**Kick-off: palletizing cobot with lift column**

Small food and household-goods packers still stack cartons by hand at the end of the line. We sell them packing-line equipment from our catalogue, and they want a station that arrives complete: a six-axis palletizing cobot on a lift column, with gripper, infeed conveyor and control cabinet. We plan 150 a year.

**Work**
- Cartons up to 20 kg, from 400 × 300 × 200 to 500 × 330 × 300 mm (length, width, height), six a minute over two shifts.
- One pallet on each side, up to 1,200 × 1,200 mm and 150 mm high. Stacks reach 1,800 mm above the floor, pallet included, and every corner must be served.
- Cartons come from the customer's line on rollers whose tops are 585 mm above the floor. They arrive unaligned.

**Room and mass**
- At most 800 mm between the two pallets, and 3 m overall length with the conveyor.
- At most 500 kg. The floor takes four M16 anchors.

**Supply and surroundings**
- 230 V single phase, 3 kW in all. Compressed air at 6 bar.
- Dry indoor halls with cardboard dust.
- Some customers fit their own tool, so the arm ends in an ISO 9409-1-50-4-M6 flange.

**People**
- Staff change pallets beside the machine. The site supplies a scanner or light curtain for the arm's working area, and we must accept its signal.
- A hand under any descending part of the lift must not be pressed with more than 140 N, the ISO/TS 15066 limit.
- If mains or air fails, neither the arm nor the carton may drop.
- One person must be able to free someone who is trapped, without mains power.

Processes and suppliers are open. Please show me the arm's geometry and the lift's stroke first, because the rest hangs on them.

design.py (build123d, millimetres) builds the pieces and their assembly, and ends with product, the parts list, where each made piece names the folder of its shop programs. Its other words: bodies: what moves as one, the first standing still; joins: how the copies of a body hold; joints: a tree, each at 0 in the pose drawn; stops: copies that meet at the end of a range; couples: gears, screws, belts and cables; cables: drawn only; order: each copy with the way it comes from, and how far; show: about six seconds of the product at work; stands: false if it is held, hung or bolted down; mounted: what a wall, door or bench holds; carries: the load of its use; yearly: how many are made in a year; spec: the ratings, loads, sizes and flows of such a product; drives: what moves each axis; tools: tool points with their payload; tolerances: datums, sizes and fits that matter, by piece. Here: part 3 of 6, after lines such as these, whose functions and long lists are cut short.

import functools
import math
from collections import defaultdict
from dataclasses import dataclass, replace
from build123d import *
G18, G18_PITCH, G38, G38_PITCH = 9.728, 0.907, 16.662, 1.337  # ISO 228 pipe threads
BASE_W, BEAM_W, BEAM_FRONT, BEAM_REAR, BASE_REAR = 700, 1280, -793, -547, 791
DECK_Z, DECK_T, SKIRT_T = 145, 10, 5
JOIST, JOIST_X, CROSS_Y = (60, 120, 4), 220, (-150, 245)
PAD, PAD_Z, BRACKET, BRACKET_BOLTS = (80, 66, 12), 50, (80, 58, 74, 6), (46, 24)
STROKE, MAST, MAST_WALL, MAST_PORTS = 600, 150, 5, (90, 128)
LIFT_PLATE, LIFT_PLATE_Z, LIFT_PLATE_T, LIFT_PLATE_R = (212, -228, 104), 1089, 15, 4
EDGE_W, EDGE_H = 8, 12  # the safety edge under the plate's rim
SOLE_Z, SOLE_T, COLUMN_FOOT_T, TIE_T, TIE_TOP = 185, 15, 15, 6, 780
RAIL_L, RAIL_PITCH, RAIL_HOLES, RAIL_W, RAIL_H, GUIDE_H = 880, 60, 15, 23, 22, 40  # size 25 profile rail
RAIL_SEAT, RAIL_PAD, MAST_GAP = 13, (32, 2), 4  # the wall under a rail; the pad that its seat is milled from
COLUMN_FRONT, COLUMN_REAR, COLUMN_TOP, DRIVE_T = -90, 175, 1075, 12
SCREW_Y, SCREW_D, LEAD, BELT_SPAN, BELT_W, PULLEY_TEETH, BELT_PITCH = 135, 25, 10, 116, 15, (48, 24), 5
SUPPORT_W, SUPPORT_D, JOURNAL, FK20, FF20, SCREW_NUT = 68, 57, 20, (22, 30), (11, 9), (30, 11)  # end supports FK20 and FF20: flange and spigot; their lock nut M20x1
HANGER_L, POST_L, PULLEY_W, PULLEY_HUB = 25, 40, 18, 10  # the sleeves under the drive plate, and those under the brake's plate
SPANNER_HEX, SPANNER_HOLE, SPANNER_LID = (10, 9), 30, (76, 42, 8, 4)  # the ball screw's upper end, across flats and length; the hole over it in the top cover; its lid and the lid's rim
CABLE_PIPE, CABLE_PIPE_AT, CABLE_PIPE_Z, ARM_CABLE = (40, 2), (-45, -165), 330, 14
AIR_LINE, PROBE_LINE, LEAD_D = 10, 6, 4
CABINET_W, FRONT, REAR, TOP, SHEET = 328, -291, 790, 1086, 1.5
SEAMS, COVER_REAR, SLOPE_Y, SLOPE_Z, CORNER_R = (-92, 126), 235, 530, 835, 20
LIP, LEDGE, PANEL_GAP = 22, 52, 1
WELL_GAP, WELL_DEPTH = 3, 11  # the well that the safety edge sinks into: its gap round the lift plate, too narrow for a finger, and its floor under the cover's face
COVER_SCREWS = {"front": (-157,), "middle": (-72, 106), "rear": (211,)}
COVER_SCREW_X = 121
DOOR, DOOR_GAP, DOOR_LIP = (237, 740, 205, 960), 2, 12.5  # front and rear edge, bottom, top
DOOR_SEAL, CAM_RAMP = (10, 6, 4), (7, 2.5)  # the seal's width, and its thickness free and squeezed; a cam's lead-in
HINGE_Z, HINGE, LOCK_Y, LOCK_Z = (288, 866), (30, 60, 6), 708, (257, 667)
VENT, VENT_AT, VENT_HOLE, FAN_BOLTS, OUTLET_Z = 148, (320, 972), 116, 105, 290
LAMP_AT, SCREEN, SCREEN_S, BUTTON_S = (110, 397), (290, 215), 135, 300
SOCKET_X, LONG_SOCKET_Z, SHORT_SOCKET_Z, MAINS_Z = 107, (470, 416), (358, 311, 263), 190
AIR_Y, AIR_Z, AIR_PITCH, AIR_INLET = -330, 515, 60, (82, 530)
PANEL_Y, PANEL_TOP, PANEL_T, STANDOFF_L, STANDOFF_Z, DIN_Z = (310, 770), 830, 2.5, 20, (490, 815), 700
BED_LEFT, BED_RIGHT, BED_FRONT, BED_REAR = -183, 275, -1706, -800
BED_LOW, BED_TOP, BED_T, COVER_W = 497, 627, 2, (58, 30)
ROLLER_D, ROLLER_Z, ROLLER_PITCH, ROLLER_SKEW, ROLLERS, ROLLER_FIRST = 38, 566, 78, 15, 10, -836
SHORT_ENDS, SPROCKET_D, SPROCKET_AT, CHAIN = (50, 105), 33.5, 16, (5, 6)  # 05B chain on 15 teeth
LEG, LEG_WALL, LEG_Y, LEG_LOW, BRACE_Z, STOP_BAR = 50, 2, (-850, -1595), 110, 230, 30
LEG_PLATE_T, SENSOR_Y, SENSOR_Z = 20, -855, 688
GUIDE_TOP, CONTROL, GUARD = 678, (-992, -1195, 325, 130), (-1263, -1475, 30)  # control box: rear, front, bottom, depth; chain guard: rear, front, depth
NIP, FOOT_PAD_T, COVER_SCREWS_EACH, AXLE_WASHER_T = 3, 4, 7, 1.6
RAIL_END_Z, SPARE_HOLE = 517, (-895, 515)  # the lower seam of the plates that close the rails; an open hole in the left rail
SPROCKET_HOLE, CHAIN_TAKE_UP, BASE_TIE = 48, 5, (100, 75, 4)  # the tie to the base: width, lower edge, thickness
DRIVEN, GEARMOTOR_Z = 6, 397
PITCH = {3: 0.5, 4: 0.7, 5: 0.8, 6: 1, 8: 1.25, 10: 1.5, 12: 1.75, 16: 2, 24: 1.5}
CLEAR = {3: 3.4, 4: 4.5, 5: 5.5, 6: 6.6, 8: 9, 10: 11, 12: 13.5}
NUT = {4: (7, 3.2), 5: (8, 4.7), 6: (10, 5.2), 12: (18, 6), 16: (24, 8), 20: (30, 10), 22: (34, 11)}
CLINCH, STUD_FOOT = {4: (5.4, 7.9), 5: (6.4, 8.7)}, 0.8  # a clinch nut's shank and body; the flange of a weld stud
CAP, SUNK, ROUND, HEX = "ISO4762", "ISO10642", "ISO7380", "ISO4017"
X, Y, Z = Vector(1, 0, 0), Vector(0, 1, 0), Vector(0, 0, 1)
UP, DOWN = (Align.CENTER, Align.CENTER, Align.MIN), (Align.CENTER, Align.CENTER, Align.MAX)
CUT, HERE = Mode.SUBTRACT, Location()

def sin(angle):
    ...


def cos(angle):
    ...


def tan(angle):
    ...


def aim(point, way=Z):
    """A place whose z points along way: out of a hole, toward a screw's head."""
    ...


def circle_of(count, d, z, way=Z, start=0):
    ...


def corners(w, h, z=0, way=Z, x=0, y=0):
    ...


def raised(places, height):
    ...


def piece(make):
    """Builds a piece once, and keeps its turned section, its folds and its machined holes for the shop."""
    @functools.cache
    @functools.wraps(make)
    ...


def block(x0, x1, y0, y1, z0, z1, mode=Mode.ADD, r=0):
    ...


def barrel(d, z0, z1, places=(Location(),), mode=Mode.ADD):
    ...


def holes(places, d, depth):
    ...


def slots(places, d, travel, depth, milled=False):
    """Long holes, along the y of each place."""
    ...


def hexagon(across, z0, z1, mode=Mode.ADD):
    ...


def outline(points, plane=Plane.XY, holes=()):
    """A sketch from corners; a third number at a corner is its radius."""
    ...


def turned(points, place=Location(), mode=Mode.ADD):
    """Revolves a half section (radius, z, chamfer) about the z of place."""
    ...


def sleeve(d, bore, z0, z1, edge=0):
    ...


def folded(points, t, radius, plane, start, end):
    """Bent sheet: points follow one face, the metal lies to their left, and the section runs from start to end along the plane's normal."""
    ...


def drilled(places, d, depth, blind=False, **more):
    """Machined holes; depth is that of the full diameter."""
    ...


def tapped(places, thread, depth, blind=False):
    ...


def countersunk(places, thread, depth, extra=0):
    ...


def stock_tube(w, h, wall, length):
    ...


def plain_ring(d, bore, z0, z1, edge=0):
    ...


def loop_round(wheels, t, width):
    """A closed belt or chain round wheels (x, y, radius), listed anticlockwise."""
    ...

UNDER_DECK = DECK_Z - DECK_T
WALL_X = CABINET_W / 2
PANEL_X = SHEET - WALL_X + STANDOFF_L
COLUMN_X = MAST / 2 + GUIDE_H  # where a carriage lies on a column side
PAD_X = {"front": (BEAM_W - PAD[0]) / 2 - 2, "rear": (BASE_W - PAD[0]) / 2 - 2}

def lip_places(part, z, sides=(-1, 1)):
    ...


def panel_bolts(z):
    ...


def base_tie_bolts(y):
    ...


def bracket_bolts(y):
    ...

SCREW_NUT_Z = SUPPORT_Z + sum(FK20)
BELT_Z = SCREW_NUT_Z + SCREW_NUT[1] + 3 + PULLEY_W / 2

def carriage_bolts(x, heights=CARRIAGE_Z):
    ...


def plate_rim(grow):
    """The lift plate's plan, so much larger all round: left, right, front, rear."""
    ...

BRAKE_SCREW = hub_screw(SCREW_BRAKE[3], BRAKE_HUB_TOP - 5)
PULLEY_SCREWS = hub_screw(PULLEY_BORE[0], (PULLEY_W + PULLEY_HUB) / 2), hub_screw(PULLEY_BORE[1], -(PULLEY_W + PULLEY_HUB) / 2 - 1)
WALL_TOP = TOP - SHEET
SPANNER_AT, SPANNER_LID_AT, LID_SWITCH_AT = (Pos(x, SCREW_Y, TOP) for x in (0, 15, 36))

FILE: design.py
SLOPE_ANGLE = math.degrees(math.atan2(TOP - SLOPE_Z, REAR - SLOPE_Y))
SLOPE = Plane((0, SLOPE_Y, TOP), x_dir=-X, z_dir=(0, sin(SLOPE_ANGLE), cos(SLOPE_ANGLE))).location  # its -y runs down the slope
DOOR_X = WALL_X + HINGE[2]  # the hinges' axis
DOOR_Y = DOOR[0] - DOOR_GAP / 2
CAM_Z = -DOOR_LIP - DOOR_SEAL[2] - SHEET  # a lock's cam, behind the door's face
DOOR_STOP_Z = (DOOR[2], LOCK_Z[1] + 100)


def cover_places(part, z, way=Z, sides=(-1, 1)):
    return [aim((side * COVER_SCREW_X, y, z), way) for side in sides for y in COVER_SCREWS[part]]


def socket_places():
    """On the cabinet's front, by size."""
    front = lambda x, z: aim((x, FRONT, z), -Y)
    short = [front(side * SOCKET_X, z) for side in (-1, 1) for z in SHORT_SOCKET_Z]
    guard, conveyor, *pallets = (front(side * SOCKET_X, z) for side in (-1, 1) for z in LONG_SOCKET_Z)
    return {"long": [guard, *pallets], "conveyor": [conveyor], "short": short, "mains": [front(-SOCKET_X, MAINS_Z)], "air": [front(*AIR_INLET)]}


def air_bolts(y):
    return [aim((0, y, AIR_Z + z), Y) for z in (-22, 22)]


def on_slope(x, down):
    return SLOPE * Pos(x, -down, 0)


def screen_studs():
    return [on_slope(0, SCREEN_S) * p for p in corners(SCREEN[0] - 16, SCREEN[1] - 16)]


def button_places():
    return [on_slope(x, BUTTON_S) for x in (-100, 0, 50, 100)]


def lamp_places():
    return [aim((side * LAMP_AT[0], LAMP_AT[1], TOP)) for side in (-1, 1)]


def vent_places():
    """The fan's grille in the left wall, and the outlet in the rear wall"""
    return Plane((-WALL_X, *VENT_AT), x_dir=-Y, z_dir=-X).location, Plane((0, REAR, OUTLET_Z), x_dir=-X, z_dir=Y).location


def vent_cutout(place):
    holes([place], VENT_HOLE, SHEET)
    holes([place * p for p in corners(FAN_BOLTS, FAN_BOLTS)], CLEAR[4], SHEET)


def hinge_bolts(side, x=WALL_X, heights=HINGE_Z):
    return [aim((x, DOOR_Y + side * 20, z + up * 18), X) for z in heights for up in (-1, 1)]


def lock_places():
    return [Plane((WALL_X, LOCK_Y, z), x_dir=Y, z_dir=X).location for z in LOCK_Z]


def door_outline(grow):
    front, rear, low, high = DOOR[0] - grow, DOOR[1] + grow, DOOR[2] - grow, DOOR[3] + grow
    cut = 150 + 0.6 * grow  # the corner under the slope
    return [(front, low), (rear, low), (rear, high - cut), (rear - cut, high), (front, high)]


@piece
def make_front_shell():
    back = SEAMS[0] - PANEL_GAP / 2
    with BuildPart() as shell:
        folded([(-WALL_X, back), (-WALL_X, FRONT), (WALL_X, FRONT), (WALL_X, back)], SHEET, CORNER_R - SHEET, Plane.XY, DECK_Z + SHEET, WALL_TOP)
        for size, d in (("long", 16.3), ("conveyor", 16.3), ("short", 12.3), ("mains", 20.3), ("air", 18)):
            holes(socket_places()[size], d, SHEET)
        holes(air_bolts(FRONT + SHEET), CLEAR[5], SHEET)
    return shell.part


def horseshoe(outside, inside, z):
    """A flat frame that follows the front shell, from so far outside its face to so far inside."""
    back, a, b = SEAMS[0] - PANEL_GAP / 2, WALL_X + outside, WALL_X - inside
    ra, rb = CORNER_R + outside, max(CORNER_R - inside, 5)
    shape = [(-a, back), (-a, FRONT - outside, ra), (a, FRONT - outside, ra), (a, back), (b, back), (b, FRONT + inside, rb), (-b, FRONT + inside, rb), (-b, back)]
    extrude(outline(shape, Plane.XY.offset(z)), SHEET)


@piece
def make_front_lip():
    with BuildPart() as lip:
        horseshoe(LIP, 6, DECK_Z)
        holes(lip_places("front", DECK_Z + SHEET), CLEAR[5], SHEET)
    return lip.part


@piece
def make_front_ledge():
    with BuildPart() as ledge:
        horseshoe(-SHEET, LEDGE, WALL_TOP - SHEET)
        holes(cover_places("front", WALL_TOP), CLINCH[5][0], SHEET)
    return ledge.part


def side_sheet(part, side, front, back):
    """A wall with its lip turned out at the deck and its ledge turned in at the top."""
    points = [(WALL_X + LIP, DECK_Z + SHEET), (WALL_X, DECK_Z + SHEET), (WALL_X, WALL_TOP), (WALL_X - LEDGE, WALL_TOP)]
    folded([(side * x, z) for x, z in points[::side]], SHEET, SHEET, Plane.XZ, -back, -front)
    holes(lip_places(part, DECK_Z + SHEET, (side,)), CLEAR[5], SHEET)
    holes(cover_places(part, WALL_TOP, sides=(side,)), CLINCH[5][0], SHEET)


@piece
def make_middle_panel():
    with BuildPart() as panel:
        side_sheet("middle", 1, SEAMS[0] + PANEL_GAP / 2, SEAMS[1] - PANEL_GAP / 2)
    return panel.part


def rear_side(side):
    side_sheet("rear", side, SEAMS[1] + PANEL_GAP / 2, REAR - SHEET)
    drop = SHEET / cos(SLOPE_ANGLE)  # the wall ends under the console's sheet
    knee = SLOPE_Y - (drop - SHEET) / tan(SLOPE_ANGLE)
    below = WALL_TOP - 2 * SHEET - 1
    cut = [(knee, TOP), (knee, below), (knee + (WALL_TOP - below) / tan(SLOPE_ANGLE), below), (REAR, SLOPE_Z - drop), (REAR, TOP)]
    extrude(outline(cut, Plane.YZ), WALL_X + 1, both=True, mode=CUT)


@piece
def make_left_wall():
    with BuildPart() as wall:
        rear_side(-1)
        vent_cutout(vent_places()[0])
        block(-WALL_X + 20, 0, LAMP_AT[1] - 30, LAMP_AT[1] + 30, WALL_TOP - SHEET, WALL_TOP, CUT, r=5)
    return wall.part


@piece
def make_right_wall():
    with BuildPart() as wall:
        rear_side(1)
        extrude(outline(door_outline(DOOR_GAP), Plane.YZ.offset(WALL_X)), -SHEET, mode=CUT)
        holes(hinge_bolts(-1), CLINCH[5][0], SHEET)
        block(WALL_X - 20, 0, LAMP_AT[1] - 30, LAMP_AT[1] + 30, WALL_TOP - SHEET, WALL_TOP, CUT, r=5)
    return wall.part


ISOLATOR_AT = aim((80, REAR, 720), Y)
PENDANT, PENDANT_AT, PENDANT_GLAND = (66, 130, 28), Plane((-85, REAR, 720), x_dir=-X, z_dir=Y).location, aim((20, REAR, 620), Y)


@piece
def make_console():
    with BuildPart() as console:
        folded([(REAR, DECK_Z), (REAR, SLOPE_Z), (SLOPE_Y, TOP), (COVER_REAR + PANEL_GAP, TOP)], SHEET, SHEET, Plane.YZ, -WALL_X, WALL_X)
        with Locations(on_slope(0, SCREEN_S)):
            Box(SCREEN[0] - 30, SCREEN[1] - 30, SHEET, align=DOWN, mode=CUT)
        holes(screen_studs(), CLEAR[4], SHEET)
        holes([*button_places(), *lamp_places(), ISOLATOR_AT], 22.3, SHEET)
        holes([PENDANT_GLAND], 16.3, SHEET)
        vent_cutout(vent_places()[1])
    return console.part


@piece
def make_top_cover():
    with BuildPart() as cover:
        extrude(outline([(-WALL_X, COVER_REAR), (-WALL_X, FRONT, CORNER_R), (WALL_X, FRONT, CORNER_R), (WALL_X, COVER_REAR)], Plane.XY.offset(WALL_TOP)), SHEET)
        block(*plate_rim(WELL_GAP), WALL_TOP, TOP, CUT, r=LIFT_PLATE_R + WELL_GAP)
        holes([p for part in COVER_SCREWS for p in cover_places(part, TOP)], CLEAR[5], SHEET)
        holes([SPANNER_AT], SPANNER_HOLE, SHEET)
        holes([LID_SWITCH_AT], 12.3, SHEET)
    return cover.part


@piece
def make_cover_well():
    """A shallow pan, stitch-welded under the top cover's opening; it shuts the cabinet round mast and pipe"""
    (left, right, front, rear), floor = plate_rim(WELL_GAP + SHEET), TOP - WELL_DEPTH
    low, corner = floor - SHEET, 2 * SHEET + 1  # each wall ends so far short of the pan's corner, as a relief
    with BuildPart() as well:
        folded([(left, WALL_TOP), (left, low), (right, low), (right, WALL_TOP)], SHEET, SHEET, Plane.XZ, corner - rear, -front - corner)
        folded([(front, WALL_TOP), (front, low), (rear, low), (rear, WALL_TOP)], SHEET, SHEET, Plane.YZ, left + corner, right - corner)
        mast, rail = MAST / 2 + MAST_GAP, (MAST / 2 + RAIL_H + MAST_GAP, RAIL_W / 2 + MAST_GAP)  # too narrow for a finger
        block(-mast, mast, -mast, mast, low, floor, CUT, r=6)
        block(-rail[0], rail[0], -rail[1], rail[1], low, floor, CUT, r=3)
        barrel(CABLE_PIPE[0] + 2 * MAST_GAP, low, floor, [Pos(*CABLE_PIPE_AT)], CUT)
    return well.part


@piece
def make_door():
    inner = WALL_X - DOOR_LIP
    with BuildPart() as door:
        folded([(inner, DOOR[0]), (WALL_X, DOOR[0]), (WALL_X, DOOR[1]), (inner, DOOR[1])], SHEET, SHEET, Plane.XY, DOOR[2], DOOR[3])
        _, _, low, high, _ = door_outline(0)
        edge = DOOR[1] - 2 * SHEET - 1
        extrude(outline([(DOOR[1], low[1]), (edge, low[1]), high, (high[0], DOOR[3] + 1), (DOOR[1], DOOR[3] + 1)], Plane.YZ.offset(inner)), DOOR_LIP, mode=CUT)
        holes(hinge_bolts(1), CLINCH[5][0], SHEET)
        holes(lock_places(), 20.3, SHEET)
    return door.part


@piece
def make_door_stop():
    """A strip behind the door's edge: it carries the seal, and the locks' cams go behind it."""
    x, y = WALL_X + CAM_Z, DOOR[1] + DOOR_GAP + 7
    with BuildPart() as stop:
        folded([(WALL_X - SHEET, y), (x, y), (x, DOOR[1] - 14)], SHEET, SHEET, Plane.XY, *DOOR_STOP_Z)
    return stop.part


@piece
def make_door_seal():
    """The door's edge sinks into it; it keeps the cams tight, and pushes the unlocked door ajar"""
    (w, t, _), x, y = DOOR_SEAL, WALL_X + CAM_Z + SHEET, DOOR[1] - SHEET / 2
    with BuildPart() as seal:
        block(x, x + t, y - w / 2, y + w / 2, *DOOR_STOP_Z)
    return seal.part


def hinge_leaf(side):
    """Half of a hinge along z; its two leaves meet when the door is folded back."""
    w, h, t = HINGE
    with BuildPart() as leaf:
        block(-t, 0, side * 1, side * w, -h / 2, h / 2)
        knuckles = [(-h / 2, -h / 6 - 0.1), (h / 6 + 0.1, h / 2)] if side < 0 else [(-h / 6, h / 6)]
        barrel(2 * t - 0.4, -h / 2, h / 2, mode=CUT)
        for low, high in knuckles:
            barrel(2 * t - 1, low, high)
            block(-t + 1, 0, 0, side * t, low, high)
        barrel(5.06 if side > 0 else 5, -h / 2, h / 2, mode=CUT if side > 0 else Mode.ADD)
        countersunk([Pos(0, -DOOR_Y) * p for p in hinge_bolts(side, 0, (0,))], 5, t)
    return leaf.part


@piece
def make_hinge_leaf():
    return hinge_leaf(-1)


@piece
def make_door_leaf():
    return hinge_leaf(1)


@piece
def make_lock_body():
    with BuildPart() as lock:
        turned([(5.03, CAM_Z + 0.05), (10, CAM_Z + 0.05), (10, 0), (14, 0), (14, 4, 1.5), (7.05, 4), (7.05, -3), (5.03, -3)])
    return lock.part


@piece
def make_lock_spindle():
    with BuildPart() as spindle:
        turned([(0, CAM_Z), (5, CAM_Z), (5, -3), (7, -3), (7, 3, 0.5), (0, 3)])
        block(-3.5, 3.5, -3.5, 3.5, CAM_Z - 3, CAM_Z)
        block(-1.5, 1.5, -5, 5, -1, 3, CUT)
        holes([aim((0, 0, CAM_Z - 3), -Z)], 4, 10)
    return spindle.part


@piece
def make_lock_cam():
    with BuildPart() as cam:
        block(-9, 30, -9, 9, CAM_Z - 3, CAM_Z, r=4)
        block(-3.52, 3.52, -3.52, 3.52, CAM_Z - 3, CAM_Z, CUT)
        for side in (-1, 1):
            extrude(outline([(side * 9, CAM_Z), (side * (9 - CAM_RAMP[0]), CAM_Z), (side * 9, CAM_Z - CAM_RAMP[1])], Plane.YZ.offset(11)), 19, mode=CUT)
    return cam.part


# ---- Bought fittings of the cabinet; the panel's face is z = 0

def panel_part(thread, behind, head):
    with BuildPart() as part:
        turned([(0, -behind), (thread / 2, -behind), (thread / 2, 0), *head])
    return part.part


@piece
def make_long_socket():
    return panel_part(16, 16, [(11, 0), (11, 5), (9, 5), (9, 14), (10.5, 14), (10.5, 30), (8, 30), (8, 38, 1), (5, 38), (5, 30), (0, 30)])


@piece
def make_conveyor_socket():
    return panel_part(16, 16, [(11, 0), (11, 5), (10, 5), (10, 14), (11.5, 14), (11.5, 30), (8, 30), (8, 38, 1), (5, 38), (5, 30), (0, 30)])


@piece
def make_short_socket():
    return panel_part(12, 14, [(8.5, 0), (8.5, 3), (7, 3), (7, 13, 1), (4.5, 13), (4.5, 5), (0, 5)])


@piece
def make_lid_switch():
    return panel_part(12, 30, [(8, 0), (8, 3), (3, 3), (3, 6), (0, 6)])


@piece
def make_spanner_lid():
    """Its roof presses the switch beside the spanner's hole"""
    w, l, h, rim = SPANNER_LID
    with BuildPart() as lid:
        block(-w / 2, w / 2, -l / 2, l / 2, 0, h, r=6)
        block(rim - w / 2, w / 2 - rim, rim - l / 2, l / 2 - rim, 0, h - 2, CUT, r=2)
    return lid.part


@piece
def make_mains_plug():
    return panel_part(20, 18, [(15, 0), (15, 5), (12.5, 5), (12.5, 10), (14, 10), (14, 26), (11, 26), (11, 42), (8, 48), (0, 48)])


@piece
def make_signal_lamp():
    return panel_part(22, 30, [(22, 0), (22, 14), (0, 14)])


@piece
def make_lamp_dome():
    with BuildPart() as dome:
        with Locations((0, 0, 14)):
            Sphere(19, arc_size1=0, align=UP)
    return dome.part


@piece
def make_stop_button():
    return panel_part(22, 45, [(15, 0), (15, 10), (10, 10), (10, 20), (20, 20), (20, 30, 4), (0, 32)])


@piece
def make_push_button():
    return panel_part(22, 30, [(14.5, 0), (14.5, 9, 1), (11, 9), (11, 12, 1), (0, 12)])


@piece
def make_conveyor_switch():
    return make_push_button()


@piece
def make_release_pendant():
    w, h, t = PENDANT
    with BuildPart() as pendant:
        block(-w / 2, w / 2, -h / 2, h / 2, 0, t, r=12)
        chamfer(pendant.edges().group_by(Axis.Z)[-1], 3)
        barrel(30, t, t + 6, [Pos(0, h / 5)])  # the selector
        block(-3, 3, h / 5 - 15, h / 5 + 15, t, t + 16, r=2)
        barrel(26, t, t + 5, [Pos(0, -h / 5)])  # the button, in its collar
        holes([Pos(0, -h / 5, t + 5)], 20, 2)
        barrel(14, 0, 20, [aim((0, -h / 2, t / 2), -Y)])
    return pendant.part


@piece
def make_isolator():
    with BuildPart() as switch:
        turned([(0, -55), (11, -55), (11, 0), (24, 0), (24, 8, 2), (0, 8)])
        block(-5, 5, -22, 22, 8, 28, r=3)
    return switch.part


@piece
def make_touch_screen():
    w, h = SCREEN
    with BuildPart() as screen:
        block(-w / 2, w / 2, -h / 2, h / 2, 0, 6, r=6)
        block(20 - w / 2, w / 2 - 20, 16 - h / 2, h / 2 - 16, 5.5, 6, CUT)
        block(16 - w / 2, w / 2 - 16, 16 - h / 2, h / 2 - 16, -40, 0, r=3)
        barrel(4, -10, 0, corners(w - 16, h - 16))
    return screen.part


@piece
def make_vent_grille():
    h = VENT / 2
    with BuildPart() as grille:
        block(-h, h, -h, h, 0, 9, r=4)
        chamfer(grille.edges().group_by(Axis.Z)[-1], 2)
        holes(corners(FAN_BOLTS, FAN_BOLTS, 0, -Z), 4, 6)
        with Locations((0, 0, 6.5)), GridLocations(31, 9, 4, 14):
            Box(28, 4.5, 3, align=UP, mode=CUT)
        barrel(VENT_HOLE, 0, 6.6, mode=CUT)
    return grille.part


@piece
def make_fan():
    with BuildPart() as fan:
        block(-60, 60, -60, 60, -25 - SHEET, -SHEET, r=6)
        barrel(VENT_HOLE - 2, -25 - SHEET, -SHEET, mode=CUT)
        barrel(44, -24 - SHEET, -3 - SHEET)
        with Locations((0, 0, -14)), PolarLocations(39, 7):
            Box(39, 26, 1.5, rotation=(35, 0, 0))
        holes(corners(FAN_BOLTS, FAN_BOLTS, -SHEET), CLEAR[4], 25)
    return fan.part


# ---- Air unit: filter regulator on the left, lubricator on the right; the origin is on the air's way between them

AIR_HALF = AIR_PITCH / 2
KNOB_AT = Pos(-AIR_HALF, 0, 24)
BOWL_AT = [aim((side * AIR_HALF, 0, -28), -Z) for side in (-1, 1)]
GAUGE_AT = [Plane((side * AIR_HALF, -24, 0), x_dir=X, z_dir=-Y).location for side in (-1, 1)]


@piece
def make_air_unit():
    back = FRONT - AIR_Y
    with BuildPart() as unit:
        for x in (-AIR_HALF, AIR_HALF):
            block(x - 25, x + 25, -24, 24, -28, 24, r=7)
        block(-6, 6, -20, back - 4, -22, 22)
        block(-10, 10, back - 8, back, -32, 32)
        barrel(14, 24, 42, [Pos(AIR_HALF - 4, -8)])
        barrel(12, 24, 32, [Pos(AIR_HALF + 12, 12)])
        holes([aim((side * (AIR_HALF + 25), 0, 0), X * side) for side in (-1, 1)], G38, 11)
        holes([aim((AIR_HALF + 25, 0, 0), X)], 10, AIR_PITCH + 50)
        holes([Pos(0, -AIR_Y, -AIR_Z) * p for p in air_bolts(FRONT)], 5, 7)
        holes([KNOB_AT], 10, 12)
        holes(BOWL_AT, 36, 8)
        holes(GAUGE_AT, G18, 8)
    return unit.part


@piece
def make_regulator_knob():
    with BuildPart() as knob:
        turned([(0, -10), (5, -10), (5, 0), (26, 0), (26, 12), (19, 20), (19, 28), (17.5, 28), (16.5, 64, 3), (0, 64)])
    return knob.part


@piece
def make_air_bowl():
    with BuildPart() as bowl:
        turned([(18, -7), (18, 0), (20.5, 0), (20.5, 24), (19, 26), (18, 84, 6), (6, 84), (6, 96, 1), (0, 96), (0, 80), (15, 80, 4), (15.5, -7)])
    return bowl.part


@piece
def make_air_gauge():
    with BuildPart() as gauge:
        block(-16, 16, -24, 20, 0, 7, r=2)
        barrel(20, 6, 7, mode=CUT)
        barrel(G18, -7, 0)
    return gauge.part


@piece
def make_slide_valve():
    with BuildPart() as valve:
        turned([(5, -10), (G38 / 2, -10), (G38 / 2, 0), (11, 0), (11, 8), (15, 8, 1), (15, 14), (13.5, 16), (13.5, 32), (15, 34), (15, 40, 1), (11, 40), (11, 48), (G38 / 2, 48), (G38 / 2, 37), (5, 37)])
    return valve.part


def elbow(length):
    with BuildPart() as fitting:
        turned([(0, -10), (G38 / 2, -10), (G38 / 2, 0), (10, 0), (10, 27, 4), (0, 27)])
        barrel(19, 0, length, [aim((0, 0, 17), X)])
        barrel(9, -10, 20, mode=CUT)
        barrel(AIR_LINE, -3, length, [aim((0, 0, 17), X)], CUT)
    return fitting.part


@piece
def make_air_elbow():
    return elbow(24)


@piece
def make_hose_coupling():
    with BuildPart() as coupling:
        turned([(3.5, -16), (AIR_LINE / 2, -16), (AIR_LINE / 2, 0), (9, 0), (9, 14), (7, 14), (7, 28), (12, 28, 1), (12, 56, 1), (10, 56), (10, 78), (11.5, 78), (11.5, 96, 1), (3.5, 96)])
    return coupling.part


@piece
def make_grommet():
    with BuildPart() as grommet:
        turned([(AIR_LINE / 2, -SHEET - 2), (10, -SHEET - 2), (10, -SHEET), (9, -SHEET), (9, 0), (12, 0), (12, 3, 1), (AIR_LINE / 2, 3)])
    return grommet.part


# ---- Electrics on their mounting plate

PANEL_FACE = PANEL_X + PANEL_T

SCREWED_ON = {  # y of the middle, its z for each copy, width, height, depth
    "48 V supply": (420, (340,), 178, 278, 64), "Controller": (645, (340,), 200, 240, 85), "Lift drive": (365, (570,), 55, 130, 150), "Braking resistor": (416, (570,), 40, 130, 60),
    "Brake shunt": (470, (570,), 60, 130, 45), "Mains filter": (560, (570,), 70, 110, 45), "DC contactor": (625, (535, 605), 48, 40, 60), "24 V supply": (705, (570,), 97, 130, 30),
    "Release battery": (527, (270,), 32, 130, 80), "Release converter": (527, (420,), 32, 90, 60)}
CLIPPED_ON = {  # y, width, height, depth
    "Breaker": ((360,), 36, 85, 70), "Conveyor breaker": ((388,), 17.5, 85, 70), "Contactor": ((420, 466), 45, 77, 86), "Release relay": ((498,), 17.5, 85, 70), "Safety relay": ((530,), 45, 99, 114),
    "48 V breaker": ((564,), 17.5, 85, 70), "Terminal block": ((650,), 150, 50, 42)}
DIN_L = PANEL_Y[1] - PANEL_Y[0] - 40


def on_panel(y, z):
    return Plane((PANEL_FACE, y, z), x_dir=Y, z_dir=X).location


def ear_places(name, z=0):
    w, h = SCREWED_ON[name][2:4]
    return [Pos(side * (w / 2 - 12), side * (h / 2 + 7), z) for side in (-1, 1)]


def din_bolts(z=0):
    return [Pos(side * (DIN_L / 2 - 8), 0, z) for side in (-1, 1)]


def panel_posts(x):
    """Standoffs on the left wall hold the mounting plate at its top and halfway up."""
    return [aim((x, y, z), X) for y in (PANEL_Y[0] + 10, PANEL_Y[1] - 10) for z in STANDOFF_Z]


DIN_AT = on_panel(sum(PANEL_Y) / 2, DIN_Z + 50)
EARTH_AT = on_panel(PANEL_Y[1] - 35, 178)
PANEL_NUTS = [on_panel(y, z) * p for name, (y, heights, *_) in SCREWED_ON.items() for z in heights for p in ear_places(name)] + [DIN_AT * p for p in din_bolts()] + [EARTH_AT]


@piece
def make_mounting_plate():
    with BuildPart() as plate:
        folded([(PANEL_X, PANEL_TOP), (PANEL_X, DECK_Z), (PANEL_X + 50, DECK_Z)], PANEL_T, PANEL_T, Plane.XZ, -PANEL_Y[1], -PANEL_Y[0])
        holes(panel_bolts(DECK_Z + PANEL_T), CLEAR[6], PANEL_T)
        holes(PANEL_NUTS, CLINCH[4][0], PANEL_T)
        holes(panel_posts(PANEL_FACE), CLEAR[6], PANEL_T)
    return plate.part


@piece
def make_weld_standoff():
    with BuildPart() as standoff:
        sleeve(10, 0, 0, STANDOFF_L)
        holes([Pos(0, 0, STANDOFF_L)], 5, 12)
    return standoff.part


@piece
def make_screwed_unit(name):
    w, h, depth = SCREWED_ON[name][2:]
    with BuildPart() as unit:
        block(-w / 2, w / 2, -h / 2, h / 2, 0, depth, r=2)
        block(-w / 2, w / 2, -h / 2 - 13, h / 2 + 13, 0, 2, r=2)
        holes(ear_places(name, 2), CLEAR[4], 2)
        with Locations((0, 0, depth)), GridLocations(8, 0, int(w // 12), 1):
            Box(3, 0.6 * h, 2, align=DOWN, mode=CUT)
    return unit.part


@piece
def make_din_rail():
    half = [(13.5, 0), (13.5, 6.5), (17.5, 6.5), (17.5, 7.5), (12.5, 7.5), (12.5, 1)]  # EN 60715, 35 x 7.5
    with BuildPart() as rail:
        extrude(outline(half + [(-y, z) for y, z in half[::-1]], Plane.YZ), DIN_L / 2, both=True)
        holes(din_bolts(1), CLEAR[4], 1)
    return rail.part


@piece
def make_clipped_unit(name):
    w, h, depth = CLIPPED_ON[name][1:]
    half = [(17.5, 7.5), (17.5, 6.5), (16.9, 6.5), (17.5, 4), (h / 2, 4), (h / 2, 0.7 * depth), (h / 4, 0.7 * depth), (h / 4, depth)]
    with BuildPart() as unit:
        extrude(outline(half + [(-y, z) for y, z in half[::-1]], Plane.YZ), w / 2, both=True)
    return unit.part


@piece
def make_earth_lug():
    with BuildPart() as lug:
        block(-5, 5, -5, 20, 0, 2, r=4)
        holes([Pos(0, 0, 2)], CLEAR[4], 2)
    return lug.part


# ================================================================ Conveyor

BED_X = {-1: BED_LEFT, 1: BED_RIGHT}
BED_MIDDLE = (BED_LEFT + BED_RIGHT) / 2
RAIL_FRONT, RAIL_REAR = BED_FRONT + BED_T, BED_REAR - BED_T
INNER_X = {-1: BED_LEFT + COVER_W[0], 1: BED_RIGHT - COVER_W[1]}
LEG_X = {side: BED_X[side] - side * (LEG / 2 + 6) for side in (-1, 1)}
AXLE = Vector(cos(ROLLER_SKEW), -sin(ROLLER_SKEW), 0)
STEP = ROLLER_PITCH * sin(ROLLER_SKEW)  # each roller's sprockets lie so much further along its axis
END_TOP, APRON_TOP = ROLLER_Z + 16, ROLLER_Z - ROLLER_D / 2 - 3
SHORT_FRONT, SHORT_REAR = ROLLERS, -1  # the two short rollers in the corners
COVER_SCREW_Y = [BED_FRONT + 30 + k * (BED_REAR - BED_FRONT - 60) / (COVER_SCREWS_EACH - 1) for k in range(COVER_SCREWS_EACH)]


def axle_at(k, x):
    """Where roller k's axis crosses x."""
    return Vector(x, ROLLER_FIRST - k * ROLLER_PITCH - (x - BED_LEFT) * tan(ROLLER_SKEW), ROLLER_Z)


def roller_place(k):
    """Its z runs along the roller, from the inner face of the left rail; its y is up."""
    return Plane(axle_at(k, BED_LEFT + BED_T), x_dir=Z.cross(AXLE), z_dir=AXLE).location


def along_roller(x):
    return (x - BED_LEFT - BED_T) / cos(ROLLER_SKEW)


def rollers_at(side):
    return [*range(ROLLERS), SHORT_FRONT if side < 0 else SHORT_REAR]


def axle_bolts(side):
    return [hanger_bolt(k, BED_X[side] - side * BED_T, side) for k in rollers_at(side)]


def cover_bolts(side, x):
    return [aim((x, y, BED_TOP - 12), X * side) for y in COVER_SCREW_Y]


def sensor_bolts(x):
    return [aim((x, SENSOR_Y, z), X) for z in (BED_TOP - 70, BED_TOP - 40)]


def guide_bolts(z):
    return [aim((BED_RIGHT - 13, y, z)) for y in (BED_FRONT + 45, (BED_FRONT + BED_REAR) / 2 + 30, BED_REAR - 110)]


def side_rail(side):
    x = BED_X[side]
    points = [(x - side * (COVER_W[0] + 1), BED_LOW), (x, BED_LOW), (x, BED_TOP - 5)]
    with BuildPart() as rail:
        folded(points[::side], BED_T, BED_T, Plane.XZ, -RAIL_REAR, -RAIL_FRONT)
        holes(axle_bolts(side), CLEAR[6], BED_T)
        holes(cover_bolts(side, x), CLEAR[4], BED_T)
        if side > 0:
            holes(sensor_bolts(x), CLINCH[4][0], BED_T)
        else:  # the motor's chain comes up through the flange
            block(x + 8, x + 45, GEARMOTOR_AT.position.Y - 50, GEARMOTOR_AT.position.Y + 50, BED_LOW, BED_LOW + BED_T, CUT, r=3)
            holes([aim((x, *SPARE_HOLE), -X)], CLEAR[6], BED_T)
    return rail.part


@piece
def make_left_rail():
    return side_rail(-1)


@piece
def make_right_rail():
    return side_rail(1)


def rail_cover(side):
    """It closes a rail from above; its inner wall is notched over the rollers."""
    outer, inner = BED_X[side] - side * BED_T, INNER_X[side]
    points = [(outer, BED_TOP - 20), (outer, BED_TOP), (inner, BED_TOP), (inner, APRON_TOP + 4 if side < 0 else ROLLER_Z - 10)]
    with BuildPart() as cover:
        folded(points[::side], BED_T, BED_T, Plane.XZ, -RAIL_REAR + 0.5, -RAIL_FRONT - 0.5)
        for k in rollers_at(side):
            with BuildSketch(Plane.YZ.offset(inner)) as arch:
                with Locations((axle_at(k, inner).Y, ROLLER_Z - 20)):
                    SlotCenterToCenter(40, ROLLER_D + 8, rotation=90)
            extrude(arch.sketch, BED_T + 1, both=True, mode=CUT)
        holes(cover_bolts(side, outer), CLINCH[4][0], BED_T)
        if side > 0:
            holes(guide_bolts(BED_TOP), CLINCH[4][0], BED_T)
    return cover.part


@piece
def make_left_cover():
    return rail_cover(-1)


@piece
def make_right_cover():
    return rail_cover(1)


@piece
def make_chain_apron():
    """It closes the left rail under the rollers"""
    with BuildPart() as apron:
        block(INNER_X[-1] + 1, INNER_X[-1] + 1 + BED_T, RAIL_FRONT, RAIL_REAR, BED_LOW, APRON_TOP)
    return apron.part


@piece
def make_side_guide():
    x, back = INNER_X[1], BED_REAR - STOP_BAR - 3
    with BuildPart() as guide:
        folded([(x, GUIDE_TOP), (x, BED_TOP), (BED_RIGHT - 4, BED_TOP)], BED_T, BED_T, Plane.XZ, -back, -RAIL_FRONT)
        extrude(outline([(BED_FRONT, GUIDE_TOP - 22), (BED_FRONT + 22, GUIDE_TOP), (BED_FRONT, GUIDE_TOP)], Plane.YZ.offset(x)), BED_T, mode=CUT)
        holes(guide_bolts(BED_TOP + BED_T), CLEAR[4], BED_T)
    return guide.part


def entry_bolts(y):
    return [aim((INNER_X[-1] + k * (INNER_X[1] - INNER_X[-1]) / 6, y, BED_LOW + 14), -Y) for k in (1, 3, 5)]


@piece
def make_entry_stiffener():
    with BuildPart() as bar:  # behind the entry plate's lower edge
        block(INNER_X[-1] + 30, INNER_X[1] - 40, RAIL_FRONT, RAIL_FRONT + MOTOR_PLATE_T, BED_LOW + 2, BED_LOW + 26)
        tapped(entry_bolts(RAIL_FRONT), 4, MOTOR_PLATE_T)
    return bar.part


@piece
def make_entry_plate():
    shape = [(BED_LEFT, BED_LOW), (BED_RIGHT, BED_LOW), (BED_RIGHT, RAIL_END_Z), (INNER_X[1], RAIL_END_Z), (INNER_X[1], END_TOP), (INNER_X[-1], END_TOP), (INNER_X[-1], RAIL_END_Z), (BED_LEFT, RAIL_END_Z)]
    with BuildPart() as plate:
        extrude(outline(shape, Plane.XZ.offset(-RAIL_FRONT)), BED_T)
        holes(entry_bolts(BED_FRONT), CLEAR[4], BED_T)
    return plate.part


def rail_end(side):
    with BuildPart() as plate:
        block(BED_X[side], INNER_X[side], BED_FRONT, RAIL_FRONT, RAIL_END_Z, BED_TOP)
    return plate.part


@piece
def make_left_rail_end():
    return rail_end(-1)


@piece
def make_right_rail_end():
    return rail_end(1)


STOP_BAR_AT = Plane((BED_LEFT, RAIL_REAR - STOP_BAR / 2, BED_TOP + STOP_BAR / 2), x_dir=Y, z_dir=X).location


def stop_bolts(y):
    return [aim((x, y, BED_TOP + STOP_BAR / 2), Y) for x in (BED_LEFT + 60, BED_MIDDLE, BED_RIGHT - 60)]


@piece
def make_stop_plate():
    with BuildPart() as plate:
        block(BED_LEFT, BED_RIGHT, RAIL_REAR, BED_REAR, BED_LOW, BED_TOP + STOP_BAR)
        holes(stop_bolts(BED_REAR), CLEAR[4], BED_T)
    return plate.part


@piece
def make_stop_bar():
    with BuildPart() as bar:
        add(stock_tube(STOP_BAR, STOP_BAR, BED_T, BED_RIGHT - BED_LEFT))
        drilled([STOP_BAR_AT.inverse() * p for p in stop_bolts(RAIL_REAR)], 6, BED_T)
    return bar.part


@piece
def make_end_cap():
    h = STOP_BAR / 2
    with BuildPart() as cap:
        block(-h, h, -h, h, 0, 4, r=2 * BED_T)
        block(BED_T - h, h - BED_T, BED_T - h, h - BED_T, -11, 0, r=BED_T)
        block(4 - h, h - 4, 4 - h, h - 4, -11, 0, CUT, r=1)
    return cap.part


def corner_plate(end, last, tip, side):
    """It fills the corner beside a short roller, from its free end at tip to the rail on that side, and its flange carries that end."""
    k, x = last + side, INNER_X[side] - side
    clear = side * math.sqrt((ROLLER_D / 2 + NIP) ** 2 - (END_TOP - BED_T - ROLLER_Z) ** 2) / cos(ROLLER_SKEW)  # its edge passes the roller at NIP
    edge = lambda at: axle_at(last, at).Y - clear
    reach = min(side * x, side * (BED_LEFT + (ROLLER_FIRST - last * ROLLER_PITCH - clear - end - side * 4) / tan(ROLLER_SKEW))) * side
    straight = tip + side * 6
    with BuildPart() as plate:
        folded([(tip, ROLLER_Z - 16), (tip, END_TOP), (reach, END_TOP)][::-side], BED_T, BED_T, Plane.XZ, *sorted((-end, -edge(straight))))
        extrude(outline([(straight, edge(straight)), (reach, edge(reach)), (reach, edge(straight))], Plane.XY.offset(END_TOP)), -BED_T, mode=CUT)
        block(tip, straight, edge(straight), edge(straight) - side * 6, ROLLER_Z - 16, END_TOP, CUT)  # the flange stays clear of the roller
        holes([hanger_bolt(k, tip, side)], CLEAR[6], BED_T)
    return plate.part


@piece
def make_entry_infill():
    return corner_plate(RAIL_FRONT, ROLLERS - 1, SHORT_ENDS[0], 1)


@piece
def make_stop_infill():
    return corner_plate(RAIL_REAR, 0, SHORT_ENDS[1], -1)


def hanger_bolt(k, x, side):
    return aim(axle_at(k, x) + X * (side * BED_T), X * side)


@piece
def make_leg():
    return stock_tube(LEG, LEG, LEG_WALL, BED_LOW - LEG_LOW)


@piece
def make_leg_plate():
    with BuildPart() as plate:
        block(2 - LEG / 2, LEG / 2 - 2, 2 - LEG / 2, LEG / 2 - 2, -LEG_PLATE_T, 0, r=4)
        tapped([Location()], 16, LEG_PLATE_T)
    return plate.part


@piece
def make_long_brace():
    return stock_tube(LEG, LEG, LEG_WALL, LEG_Y[0] - LEG_Y[1] - LEG)


@piece
def make_cross_brace():
    return stock_tube(LEG, LEG, LEG_WALL, LEG_X[1] - LEG_X[-1] - LEG)


@piece
def make_levelling_foot():
    with BuildPart() as foot:
        turned([(0, FOOT_PAD_T), (36, FOOT_PAD_T), (36, 9), (33, 11), (12, 30), (10, 38), (8, 38), (8, LEG_LOW + 30, 1), (0, LEG_LOW + 30)])
    return foot.part


@piece
def make_foot_pad():
    return plain_ring(72, 0, 0, FOOT_PAD_T)


@piece
def make_base_tie():
    """Welded under the rear brace and screwed to the base, so that the pick corner stays where it was taught; its slots let the conveyor be levelled"""
    (w, low, t), top = BASE_TIE, BRACE_Z - LEG / 2
    with BuildPart() as tie:
        folded([(BEAM_FRONT, low), (BEAM_FRONT, top), (LEG_Y[0] - LEG / 2 + 5, top)], t, t, Plane.YZ, BED_MIDDLE - w / 2, BED_MIDDLE + w / 2)
        slots(base_tie_bolts(BEAM_FRONT - t), CLEAR[8], 24, t)
    return tie.part


def roller_span(k):
    """Its axle's two ends, as x."""
    return (SHORT_ENDS[1] if k == SHORT_REAR else BED_LEFT + BED_T), (SHORT_ENDS[0] if k == SHORT_FRONT else BED_RIGHT - BED_T)


def axle_ends(k):
    return [roller_place(k).inverse() * aim(axle_at(k, x), X * side) for x, side in zip(roller_span(k), (-1, 1))]


def roller_axle(k):
    """Its ends are bevelled to the skew and tapped square to the rails."""
    left, right = roller_span(k)
    with BuildPart() as axle:
        barrel(15, along_roller(left) - 5, along_roller(right) + 5)
        barrel(40, 0, 20, axle_ends(k), CUT)
        holes(axle_ends(k), 6, 12)
    return axle.part


def roller_shell(k):
    left, right = (along_roller(x) for x in roller_span(k))
    r, wheel, w = ROLLER_D / 2, SPROCKET_D / 2, CHAIN[1] / 2
    if k == SHORT_REAR:
        drive = [(7.53, left + 8), (r, left + 8, 1)]
    else:  # two sprockets, drawn at their root circle
        a, b = SPROCKET_AT, SPROCKET_AT + STEP
        drive = [(7.53, a - w), (wheel, a - w), (wheel, a + w), (11, a + w), (11, b - w), (wheel, b - w), (wheel, b + w), (11, b + w), (11, b + 10), (r, b + 10, 1)]
    start = drive[-1][1]
    with BuildPart() as shell:
        turned([*drive, (r, right - 8, 1), (7.53, right - 8), (7.53, right - 22), (r - 1.5, right - 22), (r - 1.5, start + 14), (7.53, start + 14)])
    return shell.part


@piece
def make_roller_axle():
    return roller_axle(0)


@piece
def make_roller():
    return roller_shell(0)


@piece
def make_entry_roller_axle():
    return roller_axle(SHORT_FRONT)


@piece
def make_entry_roller():
    return roller_shell(SHORT_FRONT)


@piece
def make_corner_roller_axle():
    return roller_axle(SHORT_REAR)


@piece
def make_corner_roller():
    return roller_shell(SHORT_REAR)


ROLLER_GAP = ROLLER_PITCH * cos(ROLLER_SKEW)
MOTOR_SPROCKET = (-ROLLER_GAP / 2, GEARMOTOR_Z - ROLLER_Z)  # seen along roller DRIVEN


@piece
def make_roller_chain():
    return loop_round([(0, 0, SPROCKET_D / 2), (-ROLLER_GAP, 0, SPROCKET_D / 2)], *CHAIN)


@piece
def make_motor_chain():
    return loop_round([(0, 0, SPROCKET_D / 2), (-ROLLER_GAP, 0, SPROCKET_D / 2), (*MOTOR_SPROCKET, SPROCKET_D / 2)], *CHAIN)


CHAIN_AT = Pos(0, 0, SPROCKET_AT + STEP)
GEARMOTOR_AT = roller_place(DRIVEN) * CHAIN_AT * Pos(*MOTOR_SPROCKET, 0)
GEARMOTOR_FACE, MOTOR_PLATE_T = 22, 4


def gearmotor_bolts(z):
    return circle_of(4, 104, z, start=45)


@piece
def make_motor_plate():
    """It stands on the left brace and carries the gearmotor; its flanges reach to the guard and shut the chain in"""
    half, slant = 55, 55 * tan(ROLLER_SKEW)
    section = [(half, -20 - slant), (half, GEARMOTOR_FACE), (-half, GEARMOTOR_FACE), (-half, -20 + slant)]
    with BuildPart() as plate:
        folded(section, MOTOR_PLATE_T, MOTOR_PLATE_T, Plane.XZ, GEARMOTOR_Z - BED_LOW + 2, GEARMOTOR_Z - BRACE_Z - LEG / 2)
        slots([Pos(0, 0, GEARMOTOR_FACE)], SPROCKET_HOLE, 2 * CHAIN_TAKE_UP, MOTOR_PLATE_T)  # the sprocket passes with its teeth, and slides down to tension the chain
        slots(gearmotor_bolts(GEARMOTOR_FACE), CLEAR[5], 2 * CHAIN_TAKE_UP, MOTOR_PLATE_T)
    return plate.part


@piece
def make_gearmotor():
    with BuildPart() as motor:
        block(-45, 45, -45, 45, GEARMOTOR_FACE, GEARMOTOR_FACE + 70, r=5)
        barrel(88, GEARMOTOR_FACE + 70, GEARMOTOR_FACE + 215)
        block(-20, 20, 40, 62, GEARMOTOR_FACE + 100, GEARMOTOR_FACE + 150, r=3)
        holes(gearmotor_bolts(GEARMOTOR_FACE + 70), CLEAR[5], 70)
        barrel(15.06, GEARMOTOR_FACE, GEARMOTOR_FACE + 30, mode=CUT)
    return motor.part


@piece
def make_gearmotor_shaft():
    with BuildPart() as shaft:  # with its sprocket
        barrel(15, -CHAIN[1] / 2, GEARMOTOR_FACE + 30)
        barrel(SPROCKET_D, -CHAIN[1] / 2, CHAIN[1] / 2)
    return shaft.part


FACE_X, BRACE_TOP = BED_LEFT + 4, BRACE_Z + LEG / 2  # the face of control panel and chain guard
CONTROLLER_AT = Plane((FACE_X, -1060, 408), x_dir=-Y, z_dir=-X).location
START_AT = aim((FACE_X, -1134, 408), -X)
BOX_LIP, BOX_FLOOR_Z = 20, CONTROL[2] + BED_T  # the control box behind its panel
GLAND_AT = {name: aim((FACE_X + x, y, CONTROL[2]), -Z) for name, x, y in (("supply", 105, -1025), ("signal", 105, -1085), ("sensor", 105, -1125), ("motor", 105, -1165))}


def panel_screws(x):
    return [aim((x, y, z), -X) for y in (CONTROL[0] - 12, CONTROL[1] + 12) for z in (CONTROL[2] + 20, BED_LOW - 20)]


def guard_screws(y, way):
    return [aim((FACE_X + GUARD[2] / 2 + 3, y, z), Y * way) for z in (BRACE_TOP + 20, BED_LOW - 30)]


def controller_bolts(z=0):
    return [Pos(0, side * 43, z) for side in (-1, 1)]


@piece
def make_control_panel():
    with BuildPart() as panel:
        block(FACE_X, FACE_X + BED_T, CONTROL[1], CONTROL[0], CONTROL[2], BED_LOW)
        with Locations(CONTROLLER_AT):
            Box(47, 73, BED_T, align=DOWN, mode=CUT)
        holes([CONTROLLER_AT * p for p in controller_bolts()], CLINCH[4][0], BED_T)
        holes([START_AT], 22.3, BED_T)
        holes(panel_screws(FACE_X), CLEAR[4], BED_T)
    return panel.part


@piece
def make_control_box():
    """With its floor, its roof and the panel it shuts the conveyor's mains wiring in."""
    (rear, front, _, depth), lip = CONTROL, FACE_X + BED_T
    section = [(lip, front + BOX_LIP), (lip, front), (FACE_X + depth, front), (FACE_X + depth, rear), (lip, rear), (lip, rear - BOX_LIP)]
    with BuildPart() as box:
        folded(section, BED_T, BED_T, Plane.XY, BOX_FLOOR_Z, BED_LOW - BED_T)
        holes(panel_screws(lip), CLINCH[4][0], BED_T)
    return box.part


def box_lid(low):
    block(FACE_X + BED_T, FACE_X + CONTROL[3], CONTROL[1], CONTROL[0], low, low + BED_T, r=2 * BED_T)


@piece
def make_control_box_floor():
    with BuildPart() as floor:
        box_lid(CONTROL[2])
        holes(GLAND_AT.values(), 16.3, BED_T)
    return floor.part


@piece
def make_control_box_roof():
    with BuildPart() as roof:
        box_lid(BED_LOW - BED_T)
    return roof.part


@piece
def make_cable_gland():
    with BuildPart() as gland:
        turned([(0, -8), (8, -8), (8, 0), (7.6, 0), (7.6, 5.5), (10.6, 5.5), (10.6, 19), (7.6, 25), (0, 25)])
        hexagon(19, 0, 3.5)
        barrel(7.5, -8, 25, mode=CUT)
    return gland.part


@piece
def make_chain_guard():
    """A channel from the brace to the rail; it comes off to lay the chain on."""
    rear, front, depth = GUARD
    with BuildPart() as guard:
        folded([(FACE_X + depth, rear), (FACE_X, rear), (FACE_X, front), (FACE_X + depth, front)], BED_T, BED_T, Plane.XY, BRACE_TOP + 0.5, BED_LOW - 0.5)
        holes(guard_screws(rear, 1) + guard_screws(front, -1), CLEAR[4], BED_T)
    return guard.part


@piece
def make_guard_post():
    with BuildPart() as post:
        block(FACE_X + 6, FACE_X + GUARD[2], 0, MOTOR_PLATE_T, BRACE_TOP, BED_LOW)
        tapped(guard_screws(0, -1), 4, MOTOR_PLATE_T)
    return post.part


@piece
def make_speed_controller():
    with BuildPart() as unit:
        block(-28, 28, -49, 49, 0, 4, r=2)
        block(-23, 23, -36, 36, -90, 0)
        barrel(18, 4, 18, [Pos(0, -16)])
        block(-18, 18, 8, 28, 3.5, 4, CUT)
        holes(controller_bolts(4), CLEAR[4], 4)
    return unit.part


@piece
def make_sensor_bracket():
    with BuildPart() as bracket:
        block(BED_RIGHT, BED_RIGHT + BED_T, SENSOR_Y - 15, SENSOR_Y + 15, BED_TOP - 85, SENSOR_Z + 22)
        holes(sensor_bolts(BED_RIGHT + BED_T), CLEAR[4], BED_T)
        holes([aim((BED_RIGHT + BED_T, SENSOR_Y, SENSOR_Z), X)], 16.3, BED_T)
    return bracket.part


@piece
def make_carton_sensor():
    with BuildPart() as sensor:
        barrel(16, -14, 0)
        block(-15, 15, -11, 11, 0, 32, r=2)
    return sensor.part


# ================================================================ Assembly: each copy's place, body and step
# Screws in the arm, the lift, the gripper and the roller axles are set with medium thread lock

PIECES, PLACES, BODIES, JOINS, ORDER = {}, defaultdict(list), defaultdict(list, base=[]), [], []
SILVER, WHITE, BLACK = "#bcc1c8 paint", "#f1f1ee paint", "#17171a paint"
ALU, STEEL, SHEET_STEEL, STAINLESS = "aluminium 6061-T6", "mild steel S235", "steel DC01", "stainless steel 304"


def numbers(v):
    return [round(c, 4) for c in v]


def axis_of(place):
    return Plane(place).z_dir


def made(material, finish, *names, **more):
    for name in names:
        PIECES[name] = {"folder": name.lower().replace(" ", "_"), "material": material, "finish": finish, **more}


def bought(name, unit, finish, material, grams, threads=(), **more):
    PIECES[name] = {"bought": unit, "finish": finish, "material": material, "grams": grams, **({"threads": list(threads)} if threads else {}), **more}


def thread(places, d, length, male=False, pitch=None):
    return [{"male": male, "d": d, "pitch": pitch or PITCH[d], "from": numbers(p.position), "to": numbers((p * Pos(0, 0, -length)).position)} for p in places]


def copy(name, body, *places):
    names = []
    for place in places:
        PLACES[name].append(place)
        names.append(f"{name}-{len(PLACES[name])}")
    BODIES[body] += names
    return names


def put(steps, names, way=None, travel=0, **more):
    steps.append({"put": names, **({"from": numbers(way), "travel": travel} if way else {}), **more})
    return names


def fit(steps, name, body, place, way=None, travel=0, on=(), by=None, **more):
    """One copy in a step of its own, joined to the copies on."""
    [new] = put(steps, copy(name, body, place), way, travel, **more)
    JOINS.extend([new, other, by] for other in ([on] if isinstance(on, str) else on))
    return new


def group(steps, name, inner, way=None, travel=0):
    steps.append({"group": name, "steps": inner})
    put(steps, ["@" + name], way, travel)


def along_axes(steps, name, body, places, travel):
    """Copies that each come in along their own axis."""
    by_way = defaultdict(list)
    for new, place in zip(copy(name, body, *places), places):
        by_way[tuple(numbers(axis_of(place)))].append(new)
    return [new for way, names in by_way.items() for new in put(steps, names, way, travel)]


def screws(steps, body, standard, d, length, places, bright=False, path=None, grade=None):
    name = f"{ {CAP: 'Cap screw', SUNK: 'Countersunk screw', ROUND: 'Button screw', HEX: 'Hexagon bolt'}[standard]} M{d}x{length:g}"
    PIECES.setdefault(name, {"bought": f"{standard} M{d}x{length:g}"})
    if grade:
        PIECES[name]["bought"] = f"{standard} M{d}x{length:g} {grade}"
    if bright or standard in (ROUND, HEX):
        PIECES[name]["finish"] = "zinc steel"
    if path:
        return [fit(steps, name, body, place, path=path) for place in sorted(places, key=lambda place: place.position.Y)]
    return along_axes(steps, name, body, places, length + 2)


def set_screw(steps, body, d, length, tip):
    PIECES[f"Set screw M{d}x{length}"] = {"bought": f"ISO4026 M{d}x{length}"}
    fit(steps, f"Set screw M{d}x{length}", body, tip * Pos(0, 0, length), axis_of(tip), length + 2)


def behind(places, t):
    return [place * Pos(0, 0, -t) * Rot(180, 0, 0) for place in places]


def panel_fittings(steps, name, body, places, d, t=SHEET, travel=60):
    names = along_axes(steps, name, body, places, travel)
    along_axes(steps, f"Nut M{d}", body, behind(places, t), travel)
    return names


def clinch(steps, body, places, sheet, d=5, t=SHEET):
    PIECES[f"Clinch nut M{d}"] = {"bought": f"CLINCH M{d}"}
    JOINS.extend([nut, sheet, "press"] for nut in along_axes(steps, f"Clinch nut M{d}", body, behind(places, t), 5))


def earth(steps, body, name, sheet):
    """A stud welded to a piece and masked when that is coated, with its wire's lug and nut."""
    place = EARTH_STUDS[name]
    fit(steps, "Earth stud", body, place, axis_of(place), 5, sheet, "weld")
    fit(steps, "Earth lug", body, place * Pos(0, 0, STUD_FOOT), axis_of(place), 12)
    fit(steps, "Nut M4", body, place * Pos(0, 0, STUD_FOOT + 2), axis_of(place), 10)


EARTH_STUDS = {name: Plane(point, x_dir=toward.cross(inward), z_dir=inward).location for name, point, inward, toward in (  # y points along the wire
    ("column", (-90, COLUMN_REAR + TIE_T, 600), Y, Z), ("console", (-60, REAR - SHEET, 560), -Y, Z), ("door", (WALL_X - SHEET, 290, 560), -X, Y),
    ("middle +1", (WALL_X - SHEET, 60, 560), -X, Y), ("middle -1", (SHEET - WALL_X, 60, 560), X, Y), ("front", (-50, FRONT + SHEET, MAINS_Z), Y, Z),
    ("top", (-70, 190, WALL_TOP), -Z, Y), ("conveyor", (FACE_X + CONTROL[3] - BED_T, -1160, 380), -X, Y))}
bought("Earth stud", "earthing weld stud M4 x 10 with 12 mm flange", "copper", "steel", 2, thread([aim((0, 0, STUD_FOOT), -Z)], 4, 10 - STUD_FOOT, True))
bought("Rivet nut", "blind rivet nut M4, flush", "stainless steel", "stainless steel", 1.4, thread([HERE], 4, 11))
for name, standard in (("Nut M4", "ISO4032 M4"), ("Nut M5", "ISO4032 M5"), ("Nut M6", "ISO4032 M6"), ("Lock nut", "ISO4035 M16"), ("Axle washer", "ISO7089 M6")):
    PIECES[name] = {"bought": standard}
bought("Wide washer", "heavy washer 5.3 x 15 x 2", "zinc steel", "steel", 2)
FINE = {12: 1, 16: 1.5, 20: 1.5, 22: 1.5}
for d, pitch in FINE.items():
    bought(f"Nut M{d}", f"panel nut M{d}x{pitch}", "nickel", "brass", round(d ** 3 / 200), thread([Pos(0, 0, NUT[d][1])], d, NUT[d][1], pitch=pitch))


def panel_unit(name, unit, finish, material, grams, d, length):
    bought(name, unit, finish, material, grams, thread([HERE], d, length, True, FINE[d]))


# ---- Base

made(STEEL, BLACK, "Deck", "Front skirt", "Side skirt", "Rear skirt", "Joist", "Cross joist", "Bracket pad", "Floor bracket")
BRACKETS = [Pos(side * PAD_X["front"], BEAM_FRONT) for side in (-1, 1)] + [Pos(side * PAD_X["rear"], BASE_REAR) * Rot(0, 0, 180) for side in (-1, 1)]


def assemble_base():
    steps, joist_z = [], UNDER_DECK - JOIST[1] / 2
    deck = fit(steps, "Deck", "base", HERE)
    joists = [fit(steps, "Joist", "base", Plane((side * JOIST_X, BEAM_FRONT + SKIRT_T + 0.5, joist_z), x_dir=X, z_dir=Y).location, -Z, 150, deck, "weld") for side in (-1, 1)]
    for y in CROSS_Y:
        fit(steps, "Cross joist", "base", Plane((JOIST[0] / 2 - JOIST_X, y, joist_z), x_dir=Y, z_dir=X).location, -Z, 150, [deck, *joists], "weld")
    front = fit(steps, "Front skirt", "base", HERE, -Z, 150, deck, "weld")
    for turn in (0, 180):
        fit(steps, "Side skirt", "base", Pos(0, 0, UNDER_DECK / 2) * Rot(0, turn, 0), -Z, 150, deck, "weld")
    rear = fit(steps, "Rear skirt", "base", HERE, Y, 20, deck, "weld")
    for place, skirt in zip(BRACKETS, (front, front, rear, rear)):
        fit(steps, "Bracket pad", "base", place, -Plane(place).y_dir, 20, skirt, "weld")
    group(ORDER, "base frame", steps)
    for place in BRACKETS:
        fit(ORDER, "Floor bracket", "base", place, -Plane(place).y_dir, 20)
    screws(ORDER, "base", CAP, 10, 16, [place * p for place in BRACKETS for p in bracket_bolts(-PAD[2] - BRACKET[3])], bright=True)


# ---- Lift

made(STEEL, "#55585c paint", "Column foot", "Column side", "Column front", "Column back", "Hard stop")
made(STEEL, "zinc steel", "Mast sole", "Drive plate", "Column bridge", "Brake plate")
made(STEEL, "steel", "Column shim")
made("PETG", "grey plastic", "Belt guard")
made(STEEL, BLACK, "Lift plate", "Cable pipe")
made("aluminium 6063-T6", "aluminium", "Mast")
made("aluminium 6063-T6", BLACK, "Valve box")
made("aluminium 5052-H32", BLACK, "Box front", "Box back")
bought("Rail", f"profile rail HGR25 x {RAIL_L}", "steel", "hardened steel", 2800)
bought("Carriage", "ball carriage HGH25CA", "steel", "hardened steel", 510, thread(carriage_bolts(COLUMN_X, (0,)), 6, 8))

BALL_SCREW = f"ball screw {SCREW_D} x {LEAD} with flange nut"
bought("Ball screw", BALL_SCREW, "steel", "hardened steel", 2850, thread([aim((0, 0, SCREW_NUT_Z), -Z)], JOURNAL, BELT_Z - PULLEY_W / 2 - SCREW_NUT_Z, True, 1))
bought("Ball nut", BALL_SCREW, "steel", "hardened steel", 480)
bought("Floating bearing", "ball screw end support FF20", "blackened steel", "steel", 300)
for name, finish, grams in (("Fixed bearing", "blackened steel", 900), ("Fixed bearing rings", "steel", 220)):
    bought(name, "ball screw end support FK20 with angular contact pair", finish, "steel", grams)
bought("Screw lock nut", "bearing lock nut RN20, M20x1", "blackened steel", "steel", 35, thread([Pos(0, 0, SCREW_NUT[1])], JOURNAL, SCREW_NUT[1], pitch=1))
for length in (HANGER_L, POST_L):
    bought(f"Spacer sleeve {length}", f"spacer sleeve 12 x 6.4 x {length}", "zinc steel", "steel", round(0.63 * length))
bought("Screw brake", "spring-applied brake 24 V, 5 Nm", "blackened steel", "steel", 950)
bought("Screw brake disc", "spring-applied brake 24 V, 5 Nm", "steel", "steel", 170, thread(raised([BRAKE_SCREW], 7), 5, 7))
bought("Upper buffer", "rubber buffer ring 48 x 29 x 10", "black rubber", "rubber", 15)
bought("Lower buffer", "rubber buffer 25 x 25 with M8 stud", "black rubber", "steel", 25, thread([HERE], 8, 12, True))
for name, finish, grams in (("Lift motor", BLACK, 3450), ("Lift motor shaft", "steel", 150)):
    bought(name, "servo motor 230 V 750 W, 2.4 Nm, 3000 rpm, with brake and safety-rated absolute encoder", finish, "steel", grams)
for name, teeth, tip, grams in zip(("Screw pulley", "Motor pulley"), PULLEY_TEETH, PULLEY_SCREWS, (220, 50)):
    bought(name, f"timing pulley HTD 5M, {teeth} teeth", "aluminium", "aluminium", grams, thread(raised([tip], 7), 5, 7))
bought("Pipe bush", "edge bush for a 40 mm tube", "black plastic", "PA6", 2)
bought("Timing belt", "timing belt HTD 415-5M-15", "black rubber", "rubber", 25)
bought("Cable clamp", "split strain relief clamp for 14, 10 and twice 4 mm", "black plastic", "PA6", 12)
bought("Safety edge", f"self-adhesive pressure-sensitive safety edge {EDGE_W} x {EDGE_H} to ISO 13856-2, as a frame with live corners, four-wire, 24 V, with 4 m of flexing lead; "
       "switches at 25 N and 2 mm, 4 mm of overtravel under 100 N", "black rubber", "rubber EPDM", 160)
panel_unit("Conduit elbow", "elbow gland M20 for 24 mm conduit", "black plastic", "PA6", 28, 20, 13)
panel_unit("Cable elbow", "elbow cable gland M20", "black plastic", "PA6", 14, 20, 13)
